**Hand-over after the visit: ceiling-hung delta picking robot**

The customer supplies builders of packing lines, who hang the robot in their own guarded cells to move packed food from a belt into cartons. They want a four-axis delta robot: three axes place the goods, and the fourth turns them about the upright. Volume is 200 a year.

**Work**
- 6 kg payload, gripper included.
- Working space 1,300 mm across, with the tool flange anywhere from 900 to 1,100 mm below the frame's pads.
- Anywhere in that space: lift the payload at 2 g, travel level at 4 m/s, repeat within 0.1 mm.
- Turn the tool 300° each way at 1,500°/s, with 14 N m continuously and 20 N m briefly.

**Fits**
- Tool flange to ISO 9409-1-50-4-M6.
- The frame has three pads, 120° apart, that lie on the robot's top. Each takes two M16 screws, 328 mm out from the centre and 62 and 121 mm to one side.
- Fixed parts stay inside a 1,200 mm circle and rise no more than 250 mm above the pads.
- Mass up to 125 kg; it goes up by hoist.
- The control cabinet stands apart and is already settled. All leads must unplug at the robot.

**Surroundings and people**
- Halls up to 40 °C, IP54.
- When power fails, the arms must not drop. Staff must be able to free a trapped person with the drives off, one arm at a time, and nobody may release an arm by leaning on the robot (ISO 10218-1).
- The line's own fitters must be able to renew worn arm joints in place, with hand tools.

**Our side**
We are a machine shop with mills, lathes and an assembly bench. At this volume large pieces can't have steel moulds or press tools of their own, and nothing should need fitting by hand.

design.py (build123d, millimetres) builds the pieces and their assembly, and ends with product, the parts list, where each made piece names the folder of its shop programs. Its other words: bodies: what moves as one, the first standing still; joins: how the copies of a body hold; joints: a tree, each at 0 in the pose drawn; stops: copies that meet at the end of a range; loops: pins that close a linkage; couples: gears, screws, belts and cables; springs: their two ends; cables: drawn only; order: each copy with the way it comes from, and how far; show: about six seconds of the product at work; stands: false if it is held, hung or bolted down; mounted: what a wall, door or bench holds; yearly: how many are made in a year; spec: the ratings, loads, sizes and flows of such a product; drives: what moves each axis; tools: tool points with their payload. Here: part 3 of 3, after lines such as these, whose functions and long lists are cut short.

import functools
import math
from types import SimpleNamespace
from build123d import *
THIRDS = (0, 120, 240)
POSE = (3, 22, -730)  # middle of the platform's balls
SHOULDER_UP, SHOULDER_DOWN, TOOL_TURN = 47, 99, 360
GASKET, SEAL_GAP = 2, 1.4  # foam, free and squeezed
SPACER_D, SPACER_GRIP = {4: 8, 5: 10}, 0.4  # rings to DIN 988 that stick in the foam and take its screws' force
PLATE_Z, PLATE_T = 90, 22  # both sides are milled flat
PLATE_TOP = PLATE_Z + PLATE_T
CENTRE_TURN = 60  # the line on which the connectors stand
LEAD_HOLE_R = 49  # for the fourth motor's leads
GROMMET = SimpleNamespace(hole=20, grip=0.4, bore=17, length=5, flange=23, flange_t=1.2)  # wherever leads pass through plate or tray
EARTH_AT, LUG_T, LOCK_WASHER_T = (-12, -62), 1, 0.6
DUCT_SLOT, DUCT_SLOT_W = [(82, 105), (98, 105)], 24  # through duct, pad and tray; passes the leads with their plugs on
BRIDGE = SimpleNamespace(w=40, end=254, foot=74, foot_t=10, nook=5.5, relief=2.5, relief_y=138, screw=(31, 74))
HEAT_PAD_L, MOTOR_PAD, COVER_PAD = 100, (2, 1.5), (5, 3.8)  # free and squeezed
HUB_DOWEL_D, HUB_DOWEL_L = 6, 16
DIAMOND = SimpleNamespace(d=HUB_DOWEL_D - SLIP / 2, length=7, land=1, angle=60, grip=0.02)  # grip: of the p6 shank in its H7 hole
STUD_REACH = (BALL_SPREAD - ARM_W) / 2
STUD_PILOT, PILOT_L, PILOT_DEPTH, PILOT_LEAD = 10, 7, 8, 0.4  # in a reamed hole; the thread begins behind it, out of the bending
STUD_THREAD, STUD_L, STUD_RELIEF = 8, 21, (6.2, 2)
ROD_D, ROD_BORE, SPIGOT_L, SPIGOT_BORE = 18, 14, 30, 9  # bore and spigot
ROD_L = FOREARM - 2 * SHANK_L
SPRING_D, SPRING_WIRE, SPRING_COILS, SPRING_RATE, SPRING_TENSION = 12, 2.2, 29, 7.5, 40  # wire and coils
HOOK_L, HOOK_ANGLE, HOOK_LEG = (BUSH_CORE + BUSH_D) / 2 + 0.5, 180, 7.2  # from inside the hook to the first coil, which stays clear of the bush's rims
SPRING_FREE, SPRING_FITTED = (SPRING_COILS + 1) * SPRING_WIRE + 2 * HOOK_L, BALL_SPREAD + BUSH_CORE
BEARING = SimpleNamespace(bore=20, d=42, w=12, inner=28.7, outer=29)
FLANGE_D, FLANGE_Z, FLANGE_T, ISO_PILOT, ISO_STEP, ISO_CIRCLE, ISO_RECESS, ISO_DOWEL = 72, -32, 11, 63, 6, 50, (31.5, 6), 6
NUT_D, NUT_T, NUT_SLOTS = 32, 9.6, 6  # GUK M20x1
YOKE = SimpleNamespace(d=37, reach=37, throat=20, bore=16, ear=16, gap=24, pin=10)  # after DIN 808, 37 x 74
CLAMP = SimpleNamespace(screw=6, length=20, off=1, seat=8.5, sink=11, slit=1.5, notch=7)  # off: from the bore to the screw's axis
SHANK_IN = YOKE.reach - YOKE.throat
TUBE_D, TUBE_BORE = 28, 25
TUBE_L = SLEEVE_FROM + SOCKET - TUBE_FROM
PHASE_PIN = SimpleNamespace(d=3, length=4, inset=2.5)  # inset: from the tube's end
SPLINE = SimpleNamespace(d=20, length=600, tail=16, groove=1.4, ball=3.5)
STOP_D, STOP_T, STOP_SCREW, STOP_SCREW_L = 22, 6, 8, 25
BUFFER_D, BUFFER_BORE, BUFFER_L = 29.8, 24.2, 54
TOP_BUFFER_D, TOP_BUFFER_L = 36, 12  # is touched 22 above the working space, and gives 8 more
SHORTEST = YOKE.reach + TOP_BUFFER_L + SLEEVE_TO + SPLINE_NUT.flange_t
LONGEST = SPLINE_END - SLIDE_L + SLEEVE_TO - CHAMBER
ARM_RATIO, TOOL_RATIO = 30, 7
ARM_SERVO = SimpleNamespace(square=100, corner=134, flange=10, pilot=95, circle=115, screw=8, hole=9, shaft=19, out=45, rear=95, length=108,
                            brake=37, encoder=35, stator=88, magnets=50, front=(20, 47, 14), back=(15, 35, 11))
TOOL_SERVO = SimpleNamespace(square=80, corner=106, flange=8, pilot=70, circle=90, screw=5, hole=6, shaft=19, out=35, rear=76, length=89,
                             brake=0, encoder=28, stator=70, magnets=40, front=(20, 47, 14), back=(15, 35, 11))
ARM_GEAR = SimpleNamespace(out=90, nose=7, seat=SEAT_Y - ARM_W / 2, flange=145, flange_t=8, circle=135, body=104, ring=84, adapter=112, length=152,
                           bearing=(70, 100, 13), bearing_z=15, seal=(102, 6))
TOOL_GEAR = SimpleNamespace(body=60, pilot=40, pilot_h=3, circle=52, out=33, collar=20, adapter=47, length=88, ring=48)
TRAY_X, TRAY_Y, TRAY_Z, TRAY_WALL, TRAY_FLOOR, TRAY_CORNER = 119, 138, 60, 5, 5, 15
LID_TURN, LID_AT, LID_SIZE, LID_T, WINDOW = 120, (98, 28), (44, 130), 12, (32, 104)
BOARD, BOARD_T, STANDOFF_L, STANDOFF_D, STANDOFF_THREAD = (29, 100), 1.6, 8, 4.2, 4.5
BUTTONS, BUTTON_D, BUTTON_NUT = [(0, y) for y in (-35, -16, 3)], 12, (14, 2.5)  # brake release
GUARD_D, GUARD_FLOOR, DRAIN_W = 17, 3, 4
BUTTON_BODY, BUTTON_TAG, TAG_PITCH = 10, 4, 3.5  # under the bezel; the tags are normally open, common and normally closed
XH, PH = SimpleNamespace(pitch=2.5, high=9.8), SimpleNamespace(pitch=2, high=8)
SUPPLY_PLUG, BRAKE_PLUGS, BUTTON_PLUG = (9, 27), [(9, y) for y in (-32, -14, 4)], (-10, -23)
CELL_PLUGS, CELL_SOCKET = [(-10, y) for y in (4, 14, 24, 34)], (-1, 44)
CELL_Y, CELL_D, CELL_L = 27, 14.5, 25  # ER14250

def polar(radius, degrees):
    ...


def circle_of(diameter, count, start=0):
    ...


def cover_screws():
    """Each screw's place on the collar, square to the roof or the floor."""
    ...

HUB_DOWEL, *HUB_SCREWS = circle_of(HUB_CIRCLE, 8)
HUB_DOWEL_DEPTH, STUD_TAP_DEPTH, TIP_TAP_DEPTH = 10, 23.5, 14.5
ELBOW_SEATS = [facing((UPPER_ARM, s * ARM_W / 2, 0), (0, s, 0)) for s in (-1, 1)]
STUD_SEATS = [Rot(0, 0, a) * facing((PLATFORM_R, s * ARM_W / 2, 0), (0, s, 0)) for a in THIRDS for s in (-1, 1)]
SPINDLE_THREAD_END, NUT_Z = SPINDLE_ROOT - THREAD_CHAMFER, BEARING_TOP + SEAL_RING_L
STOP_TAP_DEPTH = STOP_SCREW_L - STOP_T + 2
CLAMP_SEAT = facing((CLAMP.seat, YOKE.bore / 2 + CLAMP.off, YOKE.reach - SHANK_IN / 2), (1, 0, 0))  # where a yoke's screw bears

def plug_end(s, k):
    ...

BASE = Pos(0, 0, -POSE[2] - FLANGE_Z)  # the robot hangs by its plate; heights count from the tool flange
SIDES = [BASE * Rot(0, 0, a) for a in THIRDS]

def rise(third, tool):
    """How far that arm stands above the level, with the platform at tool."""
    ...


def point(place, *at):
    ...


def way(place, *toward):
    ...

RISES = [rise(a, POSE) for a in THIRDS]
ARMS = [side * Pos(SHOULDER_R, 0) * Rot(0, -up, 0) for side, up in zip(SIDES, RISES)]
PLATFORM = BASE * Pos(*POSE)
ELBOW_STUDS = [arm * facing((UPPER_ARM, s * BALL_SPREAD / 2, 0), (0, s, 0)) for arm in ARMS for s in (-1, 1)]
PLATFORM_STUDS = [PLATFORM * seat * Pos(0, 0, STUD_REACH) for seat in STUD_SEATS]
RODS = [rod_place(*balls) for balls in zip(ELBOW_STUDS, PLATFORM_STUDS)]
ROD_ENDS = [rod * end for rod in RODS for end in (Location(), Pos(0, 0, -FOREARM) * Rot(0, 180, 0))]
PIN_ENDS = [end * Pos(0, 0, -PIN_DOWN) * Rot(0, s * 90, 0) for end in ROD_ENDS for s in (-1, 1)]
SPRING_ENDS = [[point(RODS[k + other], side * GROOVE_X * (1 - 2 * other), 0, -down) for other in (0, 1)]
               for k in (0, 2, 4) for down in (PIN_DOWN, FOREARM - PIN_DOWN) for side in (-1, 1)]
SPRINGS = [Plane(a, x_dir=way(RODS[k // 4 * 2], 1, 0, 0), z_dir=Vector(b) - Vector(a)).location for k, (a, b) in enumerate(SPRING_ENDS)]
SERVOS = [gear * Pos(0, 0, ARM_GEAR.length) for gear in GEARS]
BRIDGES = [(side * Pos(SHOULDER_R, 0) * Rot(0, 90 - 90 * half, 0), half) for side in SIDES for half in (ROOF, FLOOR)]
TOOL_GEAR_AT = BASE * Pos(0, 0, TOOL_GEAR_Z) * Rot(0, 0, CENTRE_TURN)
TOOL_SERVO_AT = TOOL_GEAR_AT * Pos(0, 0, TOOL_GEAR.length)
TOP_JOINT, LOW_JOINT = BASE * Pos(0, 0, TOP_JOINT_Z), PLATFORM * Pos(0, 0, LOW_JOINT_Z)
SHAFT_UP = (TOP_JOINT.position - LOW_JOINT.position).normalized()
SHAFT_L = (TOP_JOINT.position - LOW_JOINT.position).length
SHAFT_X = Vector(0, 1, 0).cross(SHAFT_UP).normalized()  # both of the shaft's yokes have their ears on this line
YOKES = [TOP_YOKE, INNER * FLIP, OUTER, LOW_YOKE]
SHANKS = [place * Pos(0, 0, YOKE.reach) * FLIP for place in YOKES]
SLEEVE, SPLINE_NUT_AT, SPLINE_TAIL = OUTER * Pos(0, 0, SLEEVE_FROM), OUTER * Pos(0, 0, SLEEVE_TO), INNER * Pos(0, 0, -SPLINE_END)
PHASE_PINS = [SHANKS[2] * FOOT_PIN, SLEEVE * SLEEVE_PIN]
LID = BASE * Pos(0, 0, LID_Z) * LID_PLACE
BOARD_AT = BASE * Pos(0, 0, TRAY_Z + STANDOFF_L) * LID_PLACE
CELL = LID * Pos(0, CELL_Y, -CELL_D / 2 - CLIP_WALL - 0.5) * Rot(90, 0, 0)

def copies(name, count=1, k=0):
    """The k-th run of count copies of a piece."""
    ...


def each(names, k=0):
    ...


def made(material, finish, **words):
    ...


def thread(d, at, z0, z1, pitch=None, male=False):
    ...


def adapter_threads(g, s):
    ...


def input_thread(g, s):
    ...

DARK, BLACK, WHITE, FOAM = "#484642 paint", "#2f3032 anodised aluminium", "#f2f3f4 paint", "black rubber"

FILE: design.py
MADE = {
    "Base plate": made("structural steel S355", DARK),
    "Drive bracket": made("cast iron", DARK),
    "Drive cover": made("aluminium A356", WHITE),
    "Roof bridge": made("aluminium 6061-T6", "aluminium"),
    "Floor bridge": made("aluminium 6061-T6", "aluminium"),
    "Upper arm": made("aluminium 6061-T6", "#3c3c3f anodised aluminium"),
    "Ball stud": made("stainless steel 420", "stainless steel", threads=[thread(STUD_THREAD, Location(), -STUD_REACH - PILOT_L - STUD_RELIEF[1], -STUD_REACH - STUD_L, male=True)]),
    "Rod end": made("aluminium 6061-T6", BLACK),
    "Cup liner": made("acetal (POM)", "#b9bcbf plastic"),
    "Spring pin": made("stainless steel 303", "stainless steel"),
    "Spring bush": made("acetal (POM)", "#d8c79c plastic"),
    "Platform": made("aluminium 6061-T6", "aluminium", threads=[thread(STUD_THREAD, seat, -PILOT_DEPTH, -STUD_TAP_DEPTH) for seat in STUD_SEATS]),
    "Bearing cap": made("aluminium 6061-T6", "aluminium"),
    "Spindle": made("stainless steel 303", "stainless steel", threads=[thread(BEARING.bore, Location(), SPINDLE_THREAD_END, NUT_Z - 1.5, 1, male=True)]),
    "Seal ring": made("stainless steel 303", "stainless steel"),
    "Shaft stop": made("aluminium 6061-T6", "aluminium"),
    "Shaft foot": made("aluminium 7075-T6", "aluminium"),
    "Shaft sleeve": made("aluminium 6061-T6", BLACK),
    "Buffer ring": made("stainless steel 303", "stainless steel"),
    "Slide bush": made("acetal (POM)", "black plastic"),
    "Can": made("aluminium 3003-H14", WHITE),  # the blank is bought soft, as 3003-O
    "Cable tray": made("aluminium 6061-T6", BLACK),
    "Tray hatch": made("aluminium 5052-H32", BLACK),
    "Hatch collar": made("aluminium 6061-T6", BLACK),
    "Service lid": made("aluminium 6061-T6", BLACK),
    "Brake board": made("FR4", "green plastic"),
    **{name: made("foam", FOAM) for name in ("Cover gasket", "Can gasket", "Tray gasket", "Hub gasket", "Hatch gasket", "Lid gasket", "Duct pad")},
}
MADE["Upper arm"]["threads"] = [thread(STUD_THREAD, seat, -PILOT_DEPTH, -STUD_TAP_DEPTH) for seat in ELBOW_SEATS]


def unit(name, parts):
    """The parts of one bought unit: name, grams, finish and any further words."""
    return {part: {"bought": name, "grams": grams, "finish": finish, **(more[0] if more else {})} for part, grams, finish, *more in parts}


def carbon(name, grams):
    return {"bought": f"roll-wrapped carbon fibre tube {name}", "material": "carbon fibre", "finish": "#4a4b50 plastic", "grams": grams}


BOUGHT = {
    **unit("AC servo motor 1 kW 3000 rpm (5000 at most) 3.18 Nm (9.5 peak) 200 V 6.6 A, 100 frame, with 24 V 0.8 A brake and 23-bit absolute encoder", [
        ("Arm servo housing", 1000, "black paint"), ("Arm servo stator", 1500, "copper"), ("Arm servo rotor", 1000, "steel"),
        ("Arm servo brake", 850, "dark grey paint"), ("Arm servo encoder", 200, "red plastic"),
        ("Arm servo front bearing", 105, "steel"), ("Arm servo rear bearing", 45, "steel")]),
    **unit("planetary reducer 30:1, size 110 with flange output, 270 Nm, 3 arcmin", [
        ("Arm reducer housing", 3500, "steel", {"threads": adapter_threads(ARM_GEAR, ARM_SERVO)}),
        ("Arm reducer output", 2100, "steel", {"threads": [thread(6, Pos(*p), 0, 13) for p in HUB_SCREWS]}),
        ("Arm reducer input", 400, "steel", {"threads": input_thread(ARM_GEAR, ARM_SERVO)}),
        ("Output bearing outer ring", 200, "steel"), ("Output bearing inner ring", 150, "steel"), ("Output seal", 20, "black rubber", {"material": "rubber NBR"})]),
    **unit("AC servo motor 750 W 3000 rpm 2.39 Nm 200 V 4.4 A, 80 frame, with 23-bit absolute encoder", [
        ("Tool servo housing", 600, "black paint"), ("Tool servo stator", 850, "copper"), ("Tool servo rotor", 600, "steel"),
        ("Tool servo encoder", 120, "red plastic"), ("Tool servo front bearing", 105, "steel"), ("Tool servo rear bearing", 45, "steel")]),
    **unit(f"planetary reducer {TOOL_RATIO}:1, size 60, 25 Nm (40 peak, 80 in a crash), shaft 16 with key seat and notch, on tapered roller bearings for 100 Nm of tilt and 5 kN of thrust", [
        ("Tool reducer housing", 750, "aluminium",
         {"threads": adapter_threads(TOOL_GEAR, TOOL_SERVO) + [thread(5, Pos(*p), 0, 10) for p in circle_of(TOOL_GEAR.circle, 4, 45)]}),
        ("Tool reducer output", 250, "steel"), ("Tool reducer input", 200, "steel", {"threads": input_thread(TOOL_GEAR, TOOL_SERVO)})]),
    **unit("universal joint 37 x 74 after DIN 808 with sealed needle bearings, 88 Nm (24 at 42 degrees, 180 static), keyed clamp hubs bored 16", [
        ("Yoke", 135, "steel", {"threads": [thread(CLAMP.screw, CLAMP_SEAT, -CLAMP.seat - CLAMP.slit / 2, -CLAMP.length - 2)]}), ("Joint cross", 50, "steel")]),
    **unit(f"ball spline {SPLINE.d} x {SPLINE.length + SHANK_IN}, hard-chromed, ends machined, with sealed and preloaded flange nut 30 x 50, 66 Nm (130 static); "
           "key seat and the flange's dowel hole in the plane of the tracks", [
        ("Spline shaft", 1450, "chrome", {"threads": [thread(STOP_SCREW, Location(), -SPLINE.length, STOP_TAP_DEPTH - SPLINE.length)]}), ("Spline nut", 200, "steel")]),
    **unit("angular-contact ball bearing 7004 AC-2RS, 20 x 42 x 12, sealed, one of a pair matched back to back with preload", [
        ("Spindle bearing outer ring", 38, "steel"), ("Spindle bearing inner ring", 30, "steel")]),
    **unit("shaft seal 25 x 33 x 4 with food-grade grease", [("Spindle seal", 2, "black rubber", {"material": "rubber NBR"})]),
    **unit(f"diamond locating pin {HUB_DOWEL_D} x {HUB_DOWEL_L}, hardened, shank p6, head f7 and {DIAMOND.length} long, lands {DIAMOND.land} wide", [("Hub dowel", 2.9, "steel")]),
    **unit("parallel key DIN 6885 A 5x5x14", [("Hub key", 2.5, "steel")]),
    **unit(f"cellular polyurethane buffer ring {TOP_BUFFER_D} x {SPLINE.d} x {TOP_BUFFER_L}", [("Top buffer", 4.5, "#d9c27a plastic", {"material": "foam"})]),
    **unit(f"solid polyurethane buffer tube {BUFFER_D} x {BUFFER_BORE} x {BUFFER_L}, 50 Shore D, 60 J", [("End buffer", 15, "#d9c27a plastic", {"material": "TPU"})]),
    **{name: {"bought": f"thermal gap pad {BRIDGE.w} x {HEAT_PAD_L} x {free}, 5 W/mK, self-adhesive{more}", "material": "silicone", "grams": grams, "finish": "#7f9fc0 plastic"}
       for name, (free, _), more, grams in (("Motor heat pad", MOTOR_PAD, "", 24), ("Cover heat pad", COVER_PAD, ", with a sliding film on its other face", 60))},
    **unit("heavy-duty connector set size 10B: bulkhead housing with gasket and two levers, crimp insert (12 poles 40 A and earth for power, 42 poles 10 A for signals), top-entry hood with gland", [
        ("Connector housing", 130, "#8f8c86 paint"), ("Connector insert", 70, "grey plastic"), ("Connector lever", 20, "zinc steel"),
        ("Connector hood", 220, "#8f8c86 paint"), ("Connector gland", 110, "chrome")]),
    **unit("straight servo power and brake plug M17, keyed, 20 A", [("Power plug", 40, "#5b6147 paint")]),
    **unit("straight servo encoder plug M17, keyed, 10 poles", [("Encoder plug", 35, "#5b6147 paint")]),
    **unit("servo power plug, keyed, 4 poles 15 A", [("Tool power plug", 8, "black plastic")]),
    **unit("servo encoder plug, keyed, 7 poles", [("Tool encoder plug", 8, "black plastic")]),
    **unit("lithium cell ER14250 3.6 V, primary, with lead and plug", [("Encoder cell", 10, "purple plastic")]),
    **unit("adhesive nylon clip 14.5", [("Cell clip", 1, "white plastic", {"material": "PA6"})]),
    **unit("ring terminal M5, 2.5 mm2", [("Earth lug", 1.2, "copper")]),
    **unit("push button 12 mm, IP65, momentary, changeover contact, 24 V 2 A", [
        ("Brake button", 5, "black plastic", {"threads": [thread(BUTTON_D, Location(), 0, -BUTTON_BODY, 1, True)]})]),
    **unit("panel nut M12x1", [("Button nut", 1.5, "zinc steel", {"threads": [thread(BUTTON_D, Location(), 0, BUTTON_NUT[1], 1)]})]),
    **unit(f"extension spring with open hooks {HOOK_L:g} long inside, wire {SPRING_WIRE}, outer {SPRING_D}, {SPRING_COILS} coils, free length {SPRING_FREE:g}, "
           f"fitted {SPRING_FITTED}, {SPRING_RATE} N/mm, {SPRING_TENSION} N initial tension", [("Spring", 29, "#85868b stainless steel", {"material": "stainless spring steel 301"})]),
    **unit("self-locking slotted nut GUK M20x1 with nylon ring", [("Lock nut", 26, "steel", {"threads": [thread(BEARING.bore, Location(), 0, NUT_T, 1)]})]),
    **unit("sealing socket screw M4x10 with an O-ring under its head", [("Hatch screw", 1.7, "stainless steel", {"threads": [thread(4, Location(), 0, -10, male=True)]})]),
    **unit("blind self-clinching standoff M3x8", [("Standoff", 0.6, "zinc steel", {"threads": [thread(3, Location(), STANDOFF_L, STANDOFF_L - STANDOFF_THREAD)]})]),
    **{name: {"bought": f"push-in rubber grommet for a {hole}", "material": "rubber NBR", "grams": grams, "finish": "black rubber"}
       for name, hole, grams in (("Tray grommet", "40 x 24 slot", 1.5), ("Plate grommet", f"{GROMMET.hole} hole, bore {GROMMET.bore}", 0.9))},
    **unit("serrated lock washer DIN 6798 A5.3", [("Earth washer", 0.3, "zinc steel")]),

    **{f"{name} spacer": {"bought": f"shim ring DIN 988 {size}x{SPACER_D[size]}x{SEAL_GAP}", "grams": grams, "finish": "stainless steel"}
       for name, size, grams in (("Can", 4, 0.4), ("Lid", 4, 0.4), ("Hatch", 4, 0.4), ("Tray", 5, 0.6))},
    "E-clip": {"bought": "DIN6799 4", "finish": "stainless steel"},
    "Forearm tube": carbon(f"{ROD_D} x {ROD_BORE} x {ROD_L}", 126),
    "Round tube": carbon(f"{TUBE_D} x {TUBE_BORE} x {TUBE_L}, all plies at +-45 degrees, a {PHASE_PIN.d} H8 notch at each end, in line within 0.1 degrees", 96),
    **{name: {"bought": size} for name, size in {
        "Bracket dowel": "ISO2338 8x24", "Clamp screw": "ISO4762 M6x20", "Spline nut screw": "ISO4762 M4x10",
        "Phase pin": "ISO2338 3x4", "Nut dowel": "ISO2338 3x10", "Bridge screw": "ISO4762 M5x20",
        "Bracket screw": "ISO4762 M10x30", "Hub screw": "ISO4762 M6x30", "Arm reducer screw": "ISO4762 M5x16", "Arm servo screw": "ISO4762 M8x25",
        "Tool reducer screw": "ISO4762 M5x20", "Tool servo screw": "ISO4762 M5x20", "Tray screw": "ISO4762 M5x35", "Earth screw": "ISO4762 M5x10",
        "Cap screw": "ISO4762 M4x16", "Can screw": "ISO4762 M4x10", "Lid screw": "ISO4762 M4x20", "Connector screw": "ISO4762 M4x10",
        "Board screw": "ISO4762 M3x5", "Cover screw": "ISO10642 M4x10", "Stop screw": "ISO10642 M8x25", "Elbow screw": "ISO7380 M10x12",
        "Input set screw": "ISO4026 M6x8", "Arm reducer O-ring": "ORING 110x1.5", "Tool reducer O-ring": "ORING 60x1.5"}.items()},
}

ARM_SERVO_PARTS = [name for name in BOUGHT if name.startswith("Arm servo") and "screw" not in name]
TOOL_SERVO_PARTS = [name for name in BOUGHT if name.startswith("Tool servo") and "screw" not in name]
ARM_GEAR_PARTS = ["Arm reducer housing", "Arm reducer output", "Arm reducer input", "Output bearing outer ring", "Output bearing inner ring", "Output seal"]
TOOL_GEAR_PARTS = ["Tool reducer housing", "Tool reducer output", "Tool reducer input"]
ROD_NAMES = [f"forearm {n}{side}" for n in (1, 2, 3) for side in "ab"]
TOP, BELOW = (0, 0, 1), (0, 0, -1)


def ball_axis(k):
    """A ball turns alike about every line; its angles count from the one midway between rod and stud."""
    return tuple(Vector(way(RODS[k], 0, -1, 1)).normalized())


# Ball studs, set screws and the screws of hubs, reducers, telescope and platform go in with thread locker.
BODIES = {"base": ["Base plate-1"]}
JOINTS, LOOPS, COUPLES, DRIVES, JOINS = [], [], [], [], []
for k, (side, up) in enumerate(zip(SIDES, RISES)):
    n, axis = k + 1, {"at": point(ARMS[k]), "axis": way(side, 0, 1, 0)}
    BODIES[f"arm {n}"] = [*each(["Upper arm", "Arm reducer output", "Output bearing inner ring", "Hub dowel", "Elbow screw"], k), *copies("Hub screw", 7, k), *copies("Ball stud", 2, k)]
    BODIES[f"rotor {n}"] = each(["Arm servo rotor", "Arm reducer input", "Input set screw"], k)
    JOINTS += [{"name": f"shoulder {n}", "type": "hinge", "on": "base", "moves": f"arm {n}", **axis, "range": [round(up - SHOULDER_UP, 1), round(up + SHOULDER_DOWN, 1)]},
               {"name": f"motor {n}", "type": "hinge", "on": "base", "moves": f"rotor {n}", **axis}]
    COUPLES.append({"follows": f"motor {n}", "drive": f"shoulder {n}", "ratio": ARM_RATIO, "between": each(["Arm reducer input", "Arm reducer output"], k), "unit": True})
    DRIVES.append({"joint": f"shoulder {n}", "by": each(["Arm servo stator", "Arm servo rotor"], k), "rated": 90, "peak": 270, "speed": 1000, "brake": True})
    JOINS += [[dowel_name, f"Drive bracket-{n}", "press"] for dowel_name in copies("Bracket dowel", 2, k)]
    JOINS.append([*each(["Hub dowel", "Upper arm"], k), "press"])
    JOINS += [[pad, bridge, "glue"] for kind in ("Motor heat pad", "Cover heat pad") for pad, bridge in zip(copies(kind, 2, k), each(["Roof bridge", "Floor bridge"], k))]
    # A plug is pushed on and then locked by its own coupling ring
    JOINS += [[*each(pair, k), "press"] for pair in (("Power plug", "Arm servo housing"), ("Encoder plug", "Arm servo encoder"))]
for k, name in enumerate(ROD_NAMES):
    BODIES[name] = [f"Forearm tube-{k + 1}", *(c for piece, count in (("Rod end", 2), ("Cup liner", 2), ("Spring pin", 2), ("Spring bush", 4), ("E-clip", 4)) for c in copies(piece, count, k))]
    if name.endswith("a"):
        BODIES[name] += copies("Spring", 4, k // 2)
    JOINTS.append({"name": name.replace("forearm", "elbow"), "type": "ball", "on": f"arm {k // 2 + 1}", "moves": name, "at": point(ELBOW_STUDS[k]), "axis": ball_axis(k)})
    if k:
        LOOPS.append({"between": [name, "platform"], "type": "ball", "at": point(PLATFORM_STUDS[k]), "axis": ball_axis(k)})
    for e in (2 * k, 2 * k + 1):
        JOINS += [[f"Rod end-{e + 1}", f"Forearm tube-{k + 1}", "glue"], [*each(["Cup liner", "Rod end"], e), "press"]]
HUBS = [each(["Yoke", "Clamp screw", "Hub key"], k) for k in range(4)]
BODIES.update({
    "platform": ["Platform-1", "Bearing cap-1", *copies("Cap screw", 3), *copies("Ball stud", 6, 1), *copies("Spindle bearing outer ring", 2), *copies("Spindle seal", 2)],
    "spindle": ["Spindle-1", "Seal ring-1", "Lock nut-1", *HUBS[3], *copies("Spindle bearing inner ring", 2)],
    "tool rotor": ["Tool servo rotor-1", "Tool reducer input-1", "Input set screw-4"],
    "tool output": ["Tool reducer output-1", *HUBS[0]],
    "upper cross": ["Joint cross-1"],
    "inner shaft": [*each(["Spline shaft", "Top buffer", "Slide bush", "Shaft stop", "Stop screw"]), *HUBS[1]],
    "outer shaft": [*each(["Round tube", "Shaft foot", "Shaft sleeve", "Spline nut", "Nut dowel", "End buffer", "Buffer ring"]),
                    *copies("Phase pin", 2), *copies("Spline nut screw", 4), *HUBS[2]],
    "lower cross": ["Joint cross-2"],
})
JOINTS += [
    {"name": "wrist 1a", "type": "ball", "on": ROD_NAMES[0], "moves": "platform", "at": point(PLATFORM_STUDS[0]), "axis": ball_axis(0)},
    {"name": "tool", "type": "hinge", "on": "base", "moves": "tool output", "at": point(TOP_JOINT), "axis": TOP, "range": [-TOOL_TURN, TOOL_TURN]},
    {"name": "tool motor", "type": "hinge", "on": "base", "moves": "tool rotor", "at": point(TOOL_SERVO_AT), "axis": TOP},
    {"name": "upper cross y", "type": "hinge", "on": "tool output", "moves": "upper cross", "at": point(TOP_JOINT), "axis": (0, 1, 0)},
    {"name": "upper cross x", "type": "hinge", "on": "upper cross", "moves": "inner shaft", "at": point(TOP_JOINT), "axis": tuple(SHAFT_X)},
    {"name": "telescope", "type": "slide", "on": "inner shaft", "moves": "outer shaft", "at": point(SLEEVE), "axis": tuple(-SHAFT_UP), "range": [SHORTEST - SHAFT_L, LONGEST - SHAFT_L]},
    {"name": "lower cross x", "type": "hinge", "on": "outer shaft", "moves": "lower cross", "at": point(LOW_JOINT), "axis": tuple(SHAFT_X)},
    {"name": "spindle", "type": "hinge", "on": "platform", "moves": "spindle", "at": point(PLATFORM), "axis": TOP},
]
LOOPS += [{"between": ["lower cross", "spindle"], "at": point(LOW_JOINT, 0, s * (YOKE.gap + YOKE.d) / 4, 0), "axis": (0, 1, 0)} for s in (-1, 1)]
COUPLES.append({"follows": "tool motor", "drive": "tool", "ratio": TOOL_RATIO, "between": ["Tool reducer input-1", "Tool reducer output-1"], "unit": True})
# The tool drive's current limit sets the peak. The motor's own 48 N m, 65 in the bent shaft, are under the static ratings of reducer, joints and spline.
DRIVES.append({"joint": "tool", "by": ["Tool servo stator-1", "Tool servo rotor-1"], "rated": 16, "peak": 25, "speed": 1800, "brake": False})
JOINS += [
    *(join for (yoke_name, _, key_name), shank in zip(HUBS, each(["Tool reducer output", "Spline shaft", "Shaft foot", "Spindle"]))
      for join in ([yoke_name, shank, "clamp"], [key_name, shank, "press"])),
    ["Top buffer-1", "Spline shaft-1", "press"],
    ["Phase pin-1", "Shaft foot-1", "press"], ["Phase pin-2", "Shaft sleeve-1", "press"], ["Nut dowel-1", "Shaft sleeve-1", "press"],
    ["Spindle seal-1", "Platform-1", "press"], ["Spindle seal-2", "Bearing cap-1", "press"],
    ["Shaft foot-1", "Round tube-1", "glue"], ["Shaft sleeve-1", "Round tube-1", "glue"],
    ["Hatch collar-1", "Tray hatch-1", "glue"],
    *([name, "Cable tray-1", "press"] for name in copies("Tray grommet", 3)), *([name, "Base plate-1", "press"] for name in copies("Plate grommet", 2)),
    # These plugs latch, and the standoffs are clinched into the tray's floor
    ["Tool power plug-1", "Tool servo housing-1", "press"], ["Tool encoder plug-1", "Tool servo housing-1", "press"],
    *([name, "Cable tray-1", "press"] for name in copies("Standoff", 4)),
    ["Cell clip-1", "Service lid-1", "glue"], ["Encoder cell-1", "Cell clip-1", "clamp"],
    # The foam is self-adhesive.
    *([*each([foam, "Drive bracket"], k), "glue"] for k in range(3) for foam in ("Cover gasket", "Duct pad")),
    *([f"{foam} gasket-1", "Base plate-1", "glue"] for foam in ("Can", "Tray", "Hub", "Lid")), ["Hatch gasket-1", "Cable tray-1", "glue"],
]


def put(names, toward=None, travel=40, **words):
    names = [names] if isinstance(names, str) else names
    return {"put": names, **({"from": toward, "travel": travel} if toward else {}), **words}


def group(name, steps, toward, travel):
    return [{"group": name, "steps": steps}, put(f"@{name}", toward, travel)]


def arm_steps(k):
    out = way(SIDES[k], 0, -1, 0)
    studs = [put(f"Ball stud-{j + 1}", way(ELBOW_STUDS[j], 0, 0, 1), 30) for j in (2 * k, 2 * k + 1)]
    return [*group(f"upper arm {k + 1}", [put(f"Upper arm-{k + 1}"), put(f"Hub dowel-{k + 1}", way(SIDES[k], 0, 1, 0)), *studs,
                                          put(f"Elbow screw-{k + 1}", way(ARMS[k], 0, 0, 1), 20)], out, 20),
            put(copies("Hub screw", 7, k), out, 250)]


def bridge_steps(k):
    """Each bridge is pressed down on its pad while its screws are tightened."""
    steps = []
    for j, name in enumerate(each(["Roof bridge", "Floor bridge"], k), 2 * k):
        out, inward = (way(BRIDGES[j][0], 0, 0, z) for z in (1, -1))
        steps += group(f"bridge {j + 1}", [put(name), put(f"Motor heat pad-{j + 1}", inward, 10), put(f"Cover heat pad-{j + 1}", out, 10)], out, 50)
    return [*steps, put(copies("Bridge screw", 4, k), way(SIDES[k], 0, 1, 0))]


def drive_steps(k):
    """Each drive gets its arm on the bench. As it is lifted to the plate, its two plugs drop through the duct's slot."""
    back, screws = way(SIDES[k], 0, 1, 0), lambda name, count: copies(name, count, k)
    return [*group(f"drive {k + 1}", [
        put(f"Drive bracket-{k + 1}"), put(screws("Bracket dowel", 2), TOP), put(f"Duct pad-{k + 1}", TOP),
        put(f"Arm reducer O-ring-{k + 1}", back, 90), put(each(ARM_GEAR_PARTS, k), back, 130), put(screws("Arm reducer screw", 8), back, 130),
        put(each(ARM_SERVO_PARTS, k), back, 60), put(screws("Arm servo screw", 4), back), put(f"Input set screw-{k + 1}", way(SIDES[k], 1, 0, 0), 50),
        *bridge_steps(k), *arm_steps(k)], BELOW, 60), put(screws("Bracket screw", 4), TOP), put(each(["Power plug", "Encoder plug"], k), way(SIDES[k], 0, -1, 0), 15)]


def cover_steps(k):
    back = way(SIDES[k], 0, 1, 0)
    return [put(f"Cover gasket-{k + 1}", back, 260), put(f"Drive cover-{k + 1}", back, 260),
            *(put(name, way(SIDES[k] * p, 0, 0, 1), 45) for name, p in zip(copies("Cover screw", 4, k), cover_screws()))]


def forearm_steps(k):
    steps = [put(f"Forearm tube-{k + 1}")]
    for e in (2 * k, 2 * k + 1):
        steps += [put(f"Rod end-{e + 1}", way(ROD_ENDS[e], 0, 0, 1)), put(f"Cup liner-{e + 1}", way(ROD_ENDS[e], 0, 1, 0), 25), put(f"Spring pin-{e + 1}", way(ROD_ENDS[e], 1, 0, 0), 45)]
        for b in (2 * e, 2 * e + 1):
            steps += [put(f"Spring bush-{b + 1}", way(PIN_ENDS[b], 0, 0, 1), 20), put(f"E-clip-{b + 1}", way(PIN_ENDS[b], -1, 0, 0), 12)]
    return group(f"rod {k + 1}", steps, way(RODS[k], 0, -1, 0), 14)


def key_step(k):
    return put(f"Hub key-{k + 1}", way(SHANKS[k], -1, 0, 0), 10)


def clamp_step(k):
    return put(f"Clamp screw-{k + 1}", way(YOKES[k], 1, 0, 0), 30)


SHAFT_DOWN = tuple(-SHAFT_UP)
ORDER = [
    put("Base plate-1"), put("Plate grommet-1", TOP), put("Plate grommet-2", BELOW),
    put("Tool reducer O-ring-1", TOP), put(each(TOOL_GEAR_PARTS), TOP, 60), put(copies("Tool reducer screw", 4), BELOW),
    put(each(TOOL_SERVO_PARTS), TOP, 50), put(copies("Tool servo screw", 4), TOP), put("Input set screw-4", way(TOOL_GEAR_AT, 1, 0, 0)),
    key_step(0), put(["Yoke-1", "Joint cross-1", "Yoke-2"], BELOW), clamp_step(0),
    # The harness comes ready made. It is laid out under the plate before the tray closes over it; its inserts go up through the cut-outs into their housings.
    put(["Tool power plug-1", "Tool encoder plug-1"], way(TOOL_SERVO_AT, 0, -1, 0), 15),
    put("Can gasket-1", TOP, 220), put(copies("Can spacer", 4), TOP), put("Can-1", TOP, 220), put(copies("Can screw", 4), TOP, 20),
    *(put([f"Connector housing-{k + 1}", *copies("Connector lever", 2, k)], TOP) for k in (0, 1)), put(copies("Connector screw", 8), TOP),
    put(copies("Connector insert", 2), BELOW, 80), *(put(each(["Connector hood", "Connector gland"], k), TOP) for k in (0, 1)),
    put("Earth lug-1", BELOW), put("Earth washer-1", BELOW), put("Earth screw-1", BELOW),
    put(["Tray gasket-1", "Hub gasket-1"], BELOW, 90), put(copies("Tray spacer", 6), BELOW),
    *group("tray", [put("Cable tray-1"), put(copies("Standoff", 4), BELOW), put(copies("Tray grommet", 3), TOP),
                    put("Brake board-1", TOP), put(copies("Board screw", 4), TOP)], BELOW, 90), put(copies("Tray screw", 6), BELOW, 50),
    put("Lid gasket-1", TOP), put(copies("Lid spacer", 4), TOP),
    *group("service lid", [put("Service lid-1"), put(copies("Brake button", 3), TOP), put(copies("Button nut", 3), BELOW),
                           put("Cell clip-1", BELOW), put("Encoder cell-1", way(LID, 0, 1, 0))], TOP, 50),
    put(copies("Lid screw", 4), TOP),
    put("Hatch gasket-1", BELOW, 160), put(copies("Hatch spacer", 6), BELOW),
    *group("hatch", [put("Tray hatch-1"), put("Hatch collar-1", TOP)], BELOW, 190), put(copies("Hatch screw", 6), BELOW),
    *group("telescope", [
        put("Round tube-1"),
        *group("foot", [put("Shaft foot-1"), put("Phase pin-1", way(PHASE_PINS[0], 0, 0, 1), 10), key_step(2)], SHAFT_DOWN, 40),
        *group("sleeve", [put("Shaft sleeve-1"), put("Phase pin-2", way(PHASE_PINS[1], 0, 0, 1), 10), put("Nut dowel-1", tuple(SHAFT_UP), 15)], tuple(SHAFT_UP), 50),
        *group("slider", [put(["Spline shaft-1", "Spline nut-1"]), put("Top buffer-1", tuple(SHAFT_UP), 35), key_step(1),
                          put("End buffer-1", SHAFT_DOWN, SPLINE.length), put("Buffer ring-1", SHAFT_DOWN, SPLINE.length),
                          put("Slide bush-1", SHAFT_DOWN), put("Shaft stop-1", SHAFT_DOWN), put("Stop screw-1", SHAFT_DOWN)], tuple(SHAFT_UP), SPLINE.length),
        put(copies("Spline nut screw", 4), tuple(SHAFT_UP), 20)], SHAFT_DOWN, 30),
    clamp_step(1),
    *(step for k in range(3) for step in drive_steps(k)),
    *(step for k in range(3) for step in cover_steps(k)),
    put(["Yoke-3", "Joint cross-2", "Yoke-4"], SHAFT_DOWN, 30), clamp_step(2),
    *group("platform", [
        put("Platform-1"), put("Spindle seal-1", TOP), *(put(each(["Spindle bearing outer ring", "Spindle bearing inner ring"], k), TOP) for k in (0, 1)),
        put("Spindle-1", BELOW, 80), put("Seal ring-1", TOP),
        *group("cap", [put("Bearing cap-1"), put("Spindle seal-2", BELOW, 20)], TOP, 40), put(copies("Cap screw", 3), TOP), put("Lock nut-1", TOP), key_step(3),
        *(put(name, way(p, 0, 0, 1), 30) for name, p in zip(copies("Ball stud", 6, 1), PLATFORM_STUDS))], BELOW, 30),
    clamp_step(3),
    *(step for k in range(6) for step in forearm_steps(k)),
    *(put(f"Spring-{k + 1}", way(place, 0, 1, 0), 14) for k, place in enumerate(SPRINGS)),
]

# Supply rails, all from the cabinet:
#   motor phases, 200 V, 6.6 A rated and 20 A peak for each arm servo; 4.4 A for the tool servo, whose drive limits it to 6.9 A peak (25 N m at the flange):
#     four servo drives -> front connector, 40 A a pole -> orange leads
#   protective earth: front connector -> green and yellow lead -> its own screw in the plate; each orange lead earths its motor
#   encoders, 5 V 0.3 A each and RS-485: the drives' encoder inputs -> rear connector -> green leads
#   brakes, 24 V 0.8 A each: the drives' brake relays, or the 24 V 5 A supply by a release button -> rear connector -> board -> black leads;
#     a 33 V suppressor across each coil lets its brake close in 15 ms
#     The buttons' changeover contacts are chained: each is fed through the rest contact of the one before, so only one brake lifts at a time.
#     A drive that is off shorts its motor through its dynamic-brake resistors, so that the arm sinks slowly while its button is held.
#   encoder memory, 3.6 V 0.2 mA: cell -> resistor and diode on the board -> red leads; the cell is changed with the cabinet on
# Covers, can, lid, tray and hatch are earthed through their screws and spacers, on bare seats.
# Brake and memory leads run beside the power and encoder leads into the same plugs.
# Only the buttons' and the cell's wires go to the lid; each has its plug and a coil of slack.
# The stop buttons and door switches act on the cabinet's two-channel relay: the drives brake to rest, then it cuts their torque and the brake relays.
POWER, ENCODER, BRAKE, MEMORY, EARTH = (7, "orange rubber"), (5.5, "green rubber"), (4, "black rubber"), (2.5, "red rubber"), (3.5, "yellow rubber")
WIRE, HARNESS = (1.2, "red rubber"), (5, "grey rubber")
POWER_AT, SIGNAL_AT, BOARD_SIDE = BASE * Rot(0, 0, CENTRE_TURN + 180), BASE * Rot(0, 0, CENTRE_TURN), BASE * Rot(0, 0, LID_TURN)
INSERT_Z, BOARD_TOP = PLATE_TOP + 6, TRAY_Z + STANDOFF_L + BOARD_T


def via(place, at, toward=None):
    return [(Vector(point(place, *at)), Vector(way(place, *toward)) if toward else None)]


def along(place, z, *points):
    return [stop for p in points for stop in via(place, (*p, z))]


def lead(kind, stops):
    ways = [w or stops[k + 1][0] - stops[k - 1][0] for k, (_, w) in enumerate(stops)]
    return {"d": kind[0], "finish": kind[1], "through": [["base", tuple(p), tuple(w.normalized())] for (p, _), w in zip(stops, ways)]}


def from_servo(k, plug, x, heading, z, bend):
    """From a plug along the cover's bulge, up the duct at x, and over into the tray."""
    y, (dx, dy) = DUCT_SLOT[0][1], polar(1, heading)
    return (via(SERVOS[k], plug_end(ARM_SERVO, plug), (0, 0, -1)) + via(SIDES[k], (x, y + bend, 0), (0, -1, 0)) + via(SIDES[k], (x, y, bend), TOP)
            + via(SIDES[k], (x, y, z - bend), TOP) + via(SIDES[k], (x + bend * dx, y + bend * dy, z), (dx, dy, 0)))


def from_tool_servo(plug, shift, heading, z, bend):
    """Down inside the can and through the plate."""
    x, y, (dx, dy) = shift[0], shift[1] - LEAD_HOLE_R, polar(1, heading)
    return (via(TOOL_SERVO_AT, plug_end(TOOL_SERVO, plug), BELOW) + via(SIGNAL_AT, (x, y, PLATE_TOP + 10), BELOW) + via(SIGNAL_AT, (x, y, z + bend), BELOW)
            + via(SIGNAL_AT, (x + bend * dx, y + bend * dy, z), (dx, dy, 0)))


def up_to(place, x, y, heading, z, bend, top):
    """Along the tray at z, then up to a plug."""
    dx, dy = polar(1, heading)
    return via(place, (x - bend * dx, y - bend * dy, z), (dx, dy, 0)) + via(place, (x, y, z + bend), TOP) + via(place, (x, y, top), TOP)


def to_board(plug, series, heading, bend, run=0):
    """Over the board and down into a plug; with a run, it first rises into the window from under the plate."""
    (x, y), (dx, dy), top = (LID_AT[0] + plug[0], LID_AT[1] + plug[1]), polar(1, heading), BOARD_TOP + series.high
    rising = via(BOARD_SIDE, (x - (bend + run) * dx, y - (bend + run) * dy, PLATE_Z - 6), (dx, dy, 0)) if run else []
    return (rising + via(BOARD_SIDE, (x - bend * dx, y - bend * dy, top + bend), (dx, dy, 0)) + via(BOARD_SIDE, (x, y, top), BELOW)
            + via(BOARD_SIDE, (x, y, BOARD_TOP), BELOW))


def slack(centre, radius, z, start, quarters, hand=1):
    """A coil of wire under the lid, that sinks as it winds."""
    angles = [start + hand * 90 * k for k in range(quarters + 1)]
    return [stop for k, a in enumerate(angles) for stop in via(LID, Vector(*centre, z - 0.7 * k) + Vector(polar(radius, a)), (*polar(1, a + hand * 90), 0))]


def into(plug, series, pin):
    """Down into a pin of a plug on the board."""
    return [stop for z in (series.high + 3, 0) for stop in via(BOARD_AT, (plug[0] + pin[0], plug[1] + pin[1], BOARD_T + z), BELOW)]


def tag(n, k):
    """The end of a button's tag: -1 normally open, 0 common, 1 normally closed."""
    return Vector(BUTTONS[n][0] + k * TAG_PITCH, BUTTONS[n][1], GUARD_FLOOR - BUTTON_BODY - BUTTON_TAG)


def button_wire(n, k, pin):
    """From a tag, through a coil of slack, to a pin of the buttons' plug."""
    hand, start = (1 if n else -1), tag(n, k)
    return (via(LID, start, BELOW) + slack(BUTTONS[n], 8 + 1.5 * k, start.Z - 4, 180 + 90 * hand, 7, hand)
            + into(BUTTON_PLUG, XH, (0, XH.pitch * (pin - 1.5))))


def button_link(n):
    """From one button's rest contact to the next one's common."""
    a, b = tag(n, 1), tag(n + 1, 0)
    return via(LID, a + Vector(0, 1, 1), (0, 1, 0)) + via(LID, b + Vector(0, -1, 1), (0, 1, 0))


def cell_wire(pole):
    y, z = CELL_Y + CELL_L / 2, point(LID.inverse() * CELL)[2]
    return (via(LID, (pole, y, z), (0, 1, 0)) + via(LID, (pole + 3, y + 6, z - 5), BELOW) + slack((0, y), 6.5 + 0.7 * pole, z - 10, 0, 9, -1)
            + into(CELL_SOCKET, PH, (pole * PH.pitch / 2, 0)))


def backward(stops):
    return [(p, w and -w) for p, w in stops[::-1]]


POWER_X, BRAKE_X, ENCODER_X, MEMORY_X = DUCT_SLOT[1][0] - 5, DUCT_SLOT[1][0] + 3, DUCT_SLOT[0][0], DUCT_SLOT[0][0] - 6
CABLES = [
    lead(POWER, from_servo(0, 0, POWER_X, 250, 80, 22) + along(POWER_AT, 80, (-62, 52), (0, 74), (52, 66)) + up_to(POWER_AT, 89, 4, -75, 80, 22, INSERT_Z)),
    lead(POWER, from_servo(1, 0, POWER_X, 195, 80, 22) + along(POWER_AT, 80, (78, -70)) + up_to(POWER_AT, 99, -6, 75, 80, 22, INSERT_Z)),
    lead(POWER, from_servo(2, 0, POWER_X, 275, 80, 22) + up_to(POWER_AT, 104, 8, -85, 80, 22, INSERT_Z)),
    lead(POWER, from_tool_servo(0, (-2.5, -2.5), 190, 73, 22) + up_to(POWER_AT, 98, 17, -35, 73, 22, INSERT_Z)),
    lead(EARTH, via(BASE, (EARTH_AT[0] + 17, EARTH_AT[1], PLATE_Z - 2), (1, 0, -0.2)) + along(BASE, 82, (20, -76), (12, -100))
         + up_to(POWER_AT, 108, 20, -90, 84, 11, INSERT_Z)),
    lead(ENCODER, from_servo(0, 1, ENCODER_X, 240, 72, 17)[:-1] + via(SIGNAL_AT, (119, -13, 76), (-0.85, 0.4, 0.4)) + via(SIGNAL_AT, (106, -7, 97), TOP)
         + via(SIGNAL_AT, (106, -7, INSERT_Z), TOP)),
    lead(ENCODER, from_servo(1, 1, ENCODER_X, 255, 74, 17) + along(SIGNAL_AT, 74, (5, 72), (58, 60)) + up_to(SIGNAL_AT, 94, 10, -65, 74, 17, INSERT_Z)),
    lead(ENCODER, from_servo(2, 1, ENCODER_X, 205, 74, 17) + along(SIGNAL_AT, 74, (0, -84), (60, -64)) + up_to(SIGNAL_AT, 96, -16, 65, 74, 17, INSERT_Z)),
    lead(ENCODER, from_tool_servo(1, (1.5, 2.7), 0, 82, 17) + up_to(SIGNAL_AT, 87, -10, 45, 82, 17, INSERT_Z)),
    lead(HARNESS, backward(up_to(SIGNAL_AT, 87, 20, -25, 76, 16, INSERT_Z)) + along(BOARD_SIDE, 80, (61, -14)) + to_board(SUPPLY_PLUG, XH, 50, 15, 29)),
    lead(BRAKE, from_servo(0, 0, BRAKE_X, 195, 72, 13) + along(BOARD_SIDE, 72, (43, -96)) + along(BOARD_SIDE, 80, (54, -48)) + to_board(BRAKE_PLUGS[0], XH, 35, 12, 22)),
    lead(BRAKE, from_servo(1, 0, BRAKE_X, 270, 85, 13) + via(BOARD_SIDE, (102, 84, 85), (0, -1, 0)) + via(BOARD_SIDE, (110, 56, 97), (0, -1, 0))
         + to_board(BRAKE_PLUGS[1], XH, 265, 16)),
    lead(BRAKE, from_servo(2, 0, BRAKE_X, 255, 70, 13) + along(BOARD_SIDE, 70, (-88, 40), (-35, 72)) + along(BOARD_SIDE, 80, (30, 54)) + to_board(BRAKE_PLUGS[2], XH, -10, 12, 24)),
    lead(MEMORY, from_servo(0, 1, MEMORY_X, 190, 69, 9) + along(BOARD_SIDE, 69, (46, -50), (50, 5)) + to_board(CELL_PLUGS[0], PH, 20, 8)),
    lead(MEMORY, from_servo(1, 1, MEMORY_X, 260, 80, 9) + to_board(CELL_PLUGS[3], PH, -60, 8)),
    lead(MEMORY, from_servo(2, 1, MEMORY_X, 250, 69, 9) + along(BOARD_SIDE, 69, (-80, 28), (-30, 62), (40, 66)) + to_board(CELL_PLUGS[2], PH, -20, 8)),
    lead(MEMORY, from_tool_servo(1, (-3, 4), 5, 69, 9) + along(SIGNAL_AT, 69, (42, -20), (42, 20), (15, 45)) + to_board(CELL_PLUGS[1], PH, 20, 8)),
    lead(WIRE, button_wire(0, 0, 3)), *(lead(WIRE, button_wire(n, -1, n)) for n in range(3)), *(lead(WIRE, button_link(n)) for n in range(2)),
    *(lead(WIRE, cell_wire(pole)) for pole in (-1, 1)),
]


def reach(x, y, z, turn=0):
    """Joint values that bring the platform to a place."""
    return {**{f"shoulder {k + 1}": round(RISES[k] - rise(a, (x, y, z)), 1) for k, a in enumerate(THIRDS)}, "tool": turn}


PICK, PLACE, LIFTED, LOWERED = (-400, -120), (400, 100), -820, -950
SHOW = [{"move": reach(*at, z, turn), "seconds": seconds} for at, z, turn, seconds in (
    (PICK, LIFTED, -180, 0.9), (PICK, LOWERED, -180, 0.4), (PICK, LIFTED, -180, 0.4), (PLACE, LIFTED, 180, 1.3), (PLACE, LOWERED, 180, 0.4),
    (PLACE, LIFTED, 180, 0.4), ((0, -380), LOWERED, 0, 0.9), (POSE[:2], POSE[2], 0, 1.1))]

product = {
    "name": "Four-axis delta picking robot",
    "yearly": 200,
    "pieces": {**{name: {"folder": name.lower().replace(" ", "_"), **words} for name, words in MADE.items()}, **BOUGHT},
    "bodies": BODIES,
    "joins": JOINS,
    "joints": JOINTS,
    "loops": LOOPS,
    "couples": COUPLES,
    "drives": DRIVES,
    "stops": [{"joint": "telescope", "at": SHORTEST - SHAFT_L, "between": ["Top buffer-1", "Spline nut-1"]},
              {"joint": "telescope", "at": LONGEST - SHAFT_L, "between": ["Slide bush-1", "Buffer ring-1"]}],
    "springs": [{"copy": f"Spring-{k + 1}", "from": [ROD_NAMES[k // 4 * 2], a], "to": [ROD_NAMES[k // 4 * 2 + 1], b]} for k, (a, b) in enumerate(SPRING_ENDS)],
    "tools": [{"on": "Spindle-1", "at": point(PLATFORM, 0, 0, FLANGE_Z), "payload_kg": 6}],
    "cables": CABLES,
    "order": ORDER,
    "show": SHOW,
    "stands": False,
    "mounted": ["Base plate-1"],
    "spec": {"grams": 100000, "ip": 54, "mates": [["Spindle-1", f"PCD {ISO_CIRCLE}"]],
             "loads": [{"on": "Spindle-1", "newtons": 180, "way": BELOW}]},  # the payload, lifted at twice gravity
}
